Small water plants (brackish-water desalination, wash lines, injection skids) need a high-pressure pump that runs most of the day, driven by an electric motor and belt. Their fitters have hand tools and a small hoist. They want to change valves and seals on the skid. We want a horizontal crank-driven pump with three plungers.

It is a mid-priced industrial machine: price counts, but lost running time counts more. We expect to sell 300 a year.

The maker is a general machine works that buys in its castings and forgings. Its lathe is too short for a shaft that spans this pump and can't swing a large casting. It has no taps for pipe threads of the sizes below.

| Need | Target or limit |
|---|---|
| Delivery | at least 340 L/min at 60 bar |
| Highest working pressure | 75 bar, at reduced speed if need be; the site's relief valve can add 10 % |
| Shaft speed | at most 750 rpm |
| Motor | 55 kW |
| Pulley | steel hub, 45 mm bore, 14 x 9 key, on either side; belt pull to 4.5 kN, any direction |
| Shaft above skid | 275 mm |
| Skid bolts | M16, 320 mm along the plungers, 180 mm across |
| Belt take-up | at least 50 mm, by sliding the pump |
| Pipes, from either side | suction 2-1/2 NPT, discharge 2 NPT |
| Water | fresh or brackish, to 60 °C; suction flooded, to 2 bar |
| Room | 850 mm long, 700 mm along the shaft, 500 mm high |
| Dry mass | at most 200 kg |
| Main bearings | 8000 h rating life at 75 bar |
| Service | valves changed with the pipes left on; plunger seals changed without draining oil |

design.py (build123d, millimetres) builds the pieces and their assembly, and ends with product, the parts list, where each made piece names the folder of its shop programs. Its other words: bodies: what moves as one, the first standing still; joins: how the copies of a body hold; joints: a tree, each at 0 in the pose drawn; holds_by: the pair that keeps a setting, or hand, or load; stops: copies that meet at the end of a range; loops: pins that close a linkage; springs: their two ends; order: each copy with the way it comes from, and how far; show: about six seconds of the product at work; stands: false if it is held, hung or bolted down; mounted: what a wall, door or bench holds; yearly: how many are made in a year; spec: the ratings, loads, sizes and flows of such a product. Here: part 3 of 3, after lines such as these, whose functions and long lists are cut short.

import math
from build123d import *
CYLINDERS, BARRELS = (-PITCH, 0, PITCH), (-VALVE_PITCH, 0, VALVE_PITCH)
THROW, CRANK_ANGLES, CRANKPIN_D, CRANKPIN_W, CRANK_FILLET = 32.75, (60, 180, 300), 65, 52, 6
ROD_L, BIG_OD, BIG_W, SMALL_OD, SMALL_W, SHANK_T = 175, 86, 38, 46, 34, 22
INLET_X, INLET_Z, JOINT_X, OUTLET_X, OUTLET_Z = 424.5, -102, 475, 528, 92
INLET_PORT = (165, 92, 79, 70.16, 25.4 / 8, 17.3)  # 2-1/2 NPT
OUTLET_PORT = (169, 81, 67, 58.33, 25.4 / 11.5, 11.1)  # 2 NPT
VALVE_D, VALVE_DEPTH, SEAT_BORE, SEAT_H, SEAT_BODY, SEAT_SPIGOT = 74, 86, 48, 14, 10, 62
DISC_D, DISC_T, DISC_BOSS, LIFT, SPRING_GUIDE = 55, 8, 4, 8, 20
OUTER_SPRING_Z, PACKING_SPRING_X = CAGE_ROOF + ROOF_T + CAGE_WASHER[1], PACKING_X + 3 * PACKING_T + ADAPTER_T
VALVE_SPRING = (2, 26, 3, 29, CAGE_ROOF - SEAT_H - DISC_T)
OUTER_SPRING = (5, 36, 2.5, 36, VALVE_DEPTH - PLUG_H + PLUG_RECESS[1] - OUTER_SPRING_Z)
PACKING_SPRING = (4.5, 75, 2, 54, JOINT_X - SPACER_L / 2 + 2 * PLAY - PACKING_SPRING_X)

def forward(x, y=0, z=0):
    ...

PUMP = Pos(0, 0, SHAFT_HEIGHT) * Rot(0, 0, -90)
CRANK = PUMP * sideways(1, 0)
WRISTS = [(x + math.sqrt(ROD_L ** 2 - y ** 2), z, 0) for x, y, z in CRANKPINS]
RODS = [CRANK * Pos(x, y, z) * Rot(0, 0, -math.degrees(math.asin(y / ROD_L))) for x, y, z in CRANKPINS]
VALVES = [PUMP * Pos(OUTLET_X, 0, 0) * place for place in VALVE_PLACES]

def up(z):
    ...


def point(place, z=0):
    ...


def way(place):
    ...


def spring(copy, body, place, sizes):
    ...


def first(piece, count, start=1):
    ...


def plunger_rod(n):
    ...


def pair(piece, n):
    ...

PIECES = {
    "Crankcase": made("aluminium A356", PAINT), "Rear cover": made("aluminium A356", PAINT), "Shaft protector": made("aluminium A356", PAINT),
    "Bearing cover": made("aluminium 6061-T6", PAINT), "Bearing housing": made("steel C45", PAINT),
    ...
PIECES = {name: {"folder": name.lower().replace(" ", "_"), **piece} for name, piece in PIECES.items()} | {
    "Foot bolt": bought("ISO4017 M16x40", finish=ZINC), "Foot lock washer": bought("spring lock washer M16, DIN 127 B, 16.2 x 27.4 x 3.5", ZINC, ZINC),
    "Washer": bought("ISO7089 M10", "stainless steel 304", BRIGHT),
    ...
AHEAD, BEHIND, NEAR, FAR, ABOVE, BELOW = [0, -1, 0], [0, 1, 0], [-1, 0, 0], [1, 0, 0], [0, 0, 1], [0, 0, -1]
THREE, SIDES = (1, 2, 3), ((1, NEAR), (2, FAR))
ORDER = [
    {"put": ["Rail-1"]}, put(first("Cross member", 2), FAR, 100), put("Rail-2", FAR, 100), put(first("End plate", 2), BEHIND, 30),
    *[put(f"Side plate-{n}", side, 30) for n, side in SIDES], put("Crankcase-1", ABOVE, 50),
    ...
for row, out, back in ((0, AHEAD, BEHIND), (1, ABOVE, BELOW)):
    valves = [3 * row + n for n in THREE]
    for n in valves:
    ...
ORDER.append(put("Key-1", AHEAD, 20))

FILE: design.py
def running(angle):
    """The crank's angle, with each inlet valve open as its plunger retreats and each discharge valve as it advances."""
    speeds = [math.sin(math.radians(start + angle)) for start in CRANK_ANGLES]
    return {"crank": angle, **{f"valve {n}": round(LIFT * max(v, 0), 1) for n, v in enumerate([*speeds, *[-v for v in speeds]], 1)}}


product = {
    "name": "Triplex plunger pump",
    "yearly": 300,
    "pieces": PIECES,

    "bodies": {
        "frame": ["Crankcase-1"], "crankshaft": ["Crankshaft-1", "Key-1", *first("Abutment ring", 2), *first("Inner ring", 2)],
        **{f"rod {n}": [f"Connecting rod-{n}", f"Rod cap-{n}", f"Locking strip-{n}", *pair("Rod screw", n), *pair("Rod washer", n), *pair("Rod dowel", n)]
           for n in THREE},
        **{f"plunger {n}": plunger_rod(n) + [f"{piece}-{n}" for piece in ("Slinger", "Plunger stud", "Plunger", "Retainer gasket", "Plunger retainer",
                                                                           "Retainer O-ring")] for n in THREE},
        **{f"disc {n}": [f"Valve disc-{n}"] for n in range(1, 7)},
    },
    "joins": [
        *[[f"{piece}-{n}", f"Rail-{n}", "weld"] for piece in ("Side plate", "End plate") for n in (1, 2)],  # MIG fillets
        *[[f"Cross member-{k}", f"Rail-{n}", "weld"] for k in (1, 2) for n in (1, 2)],
        *[[f"{kind} sleeve-{n}", f"{kind} manifold-1", "braze"] for kind in ("Inlet", "Discharge") for n in (1, 2)],  # nickel braze, in the solution anneal
        *[[f"Shaft seal-{n}", f"Bearing cover-{n}", "press"] for n in (1, 2)],
        *[[f"{piece}-{n}", f"Crosshead-{n}", "press"] for piece in ("Crosshead pin", "Plunger stem", "Stem pin") for n in THREE],
        *[[copy, f"Connecting rod-{n}", "press"] for n in THREE for copy in pair("Rod dowel", n)],
        *[[f"Valve cage-{n}", f"Valve seat-{n}", "snap"] for n in range(1, 7)],
        *[[copy, "Crankshaft-1", "press"] for copy in ("Inner ring-1", "Inner ring-2", "Key-1")],
        *[[copy, "Crankcase-1", "press"] for copy in first("Rod oil seal", 3)],
        *[["Protector gasket-1", copy, "press"] for copy in ("Filler cap-1", "Cap protector-1")],
        # The seals and packings are only pushed in, tight on their lips; it is the packing spring that holds the packings
        *[[copy, "Inlet manifold-1", "press"] for copy in (*first("Low-pressure seal", 3), *first("Female adapter", 3), *first("V-packing", 6))],
    ],

    "joints": [
        {"name": "crank", "type": "hinge", "on": "frame", "moves": "crankshaft", "at": point(CRANK), "axis": FAR},
        *[{"name": f"big end {n}", "type": "hinge", "on": "crankshaft", "moves": f"rod {n}", "at": point(rod), "axis": FAR} for n, rod in zip(THREE, RODS)],
        *[{"name": f"stroke {n}", "type": "slide", "on": "frame", "moves": f"plunger {n}", "at": point(PUMP * Pos(wrist)), "axis": AHEAD,
           "range": [ROD_L - THROW - wrist[0], ROD_L + THROW - wrist[0]]} for n, wrist in zip(THREE, WRISTS)],
        *[{"name": f"valve {n}", "type": "slide", "on": "frame", "moves": f"disc {n}", "at": point(place, SEAT_H), "axis": way(place), "range": [0, LIFT],
           "holds_by": "load"}
          for n, place in enumerate(VALVES, 1)],
    ],
    "loops": [{"between": [f"rod {n}", f"plunger {n}"], "at": point(PUMP * Pos(wrist)), "axis": FAR} for n, wrist in zip(THREE, WRISTS)],
    "stops": [{"joint": f"valve {n}", "at": at, "between": [f"Valve disc-{n}", f"{piece}-{n}"]} for n in range(1, 7)
              for at, piece in ((0, "Valve seat"), (LIFT, "Valve cage"))],

    "springs": [
        *[spring(f"Valve spring-{n}", f"disc {n}", place * up(SEAT_H + DISC_T), VALVE_SPRING) for n, place in enumerate(VALVES, 1)],
        *[spring(f"Outer spring-{n}", "frame", place * up(OUTER_SPRING_Z), OUTER_SPRING) for n, place in enumerate(VALVES, 1)],
        *[spring(f"Packing spring-{n}", "frame", PUMP * forward(PACKING_SPRING_X, y), PACKING_SPRING) for n, y in zip(THREE, CYLINDERS)],
    ],
    "order": ORDER,
    "show": [{"move": running(angle), "seconds": 0.25, "steady": True} for angle in range(45, 1081, 45)],
    "stands": False,
    "mounted": first("Rail", 2),
    "spec": {  # 378 L/min at 680 rpm and 69 bar, or 303 L/min at 540 rpm and 83 bar
        "size": [619, 763, 447], "grams": 173000,
        "work": [{"drive": "crank", "by": "motor", "out": "stroke 1", "travel": 2 * THROW, "newtons": 25100, "rated": 970000}],  # 55 kW at 540 rpm
        "loads": [{"joint": "crank", "newton_metres": 970}, {"in": "Discharge manifold-1", "bar": 83},
                  {"in": "Inlet manifold-1", "bar": 83}],  # in its packing bores; its gallery sees 2
        "mates": [["Inlet sleeve-1", "2-1/2 NPT"], ["Discharge sleeve-1", "2 NPT"]],
        # The pressure is that beyond the inlet valves, and the bore is the gap under a lifted disc; the galleries are 56 and 44
        "flows": [{"of": "water", "bar": 83, "in": point(PUMP * Pos(INLET_X, 15 - INLET_PORT[0], INLET_Z)),
                   "out": point(PUMP * Pos(OUTLET_X, 15 - OUTLET_PORT[0], OUTLET_Z)),
                   "open": {f"valve {n}": LIFT for n in range(1, 7)}, "shut": {f"valve {n}": 0 for n in range(1, 7)}, "bore": 7}],
    },
}
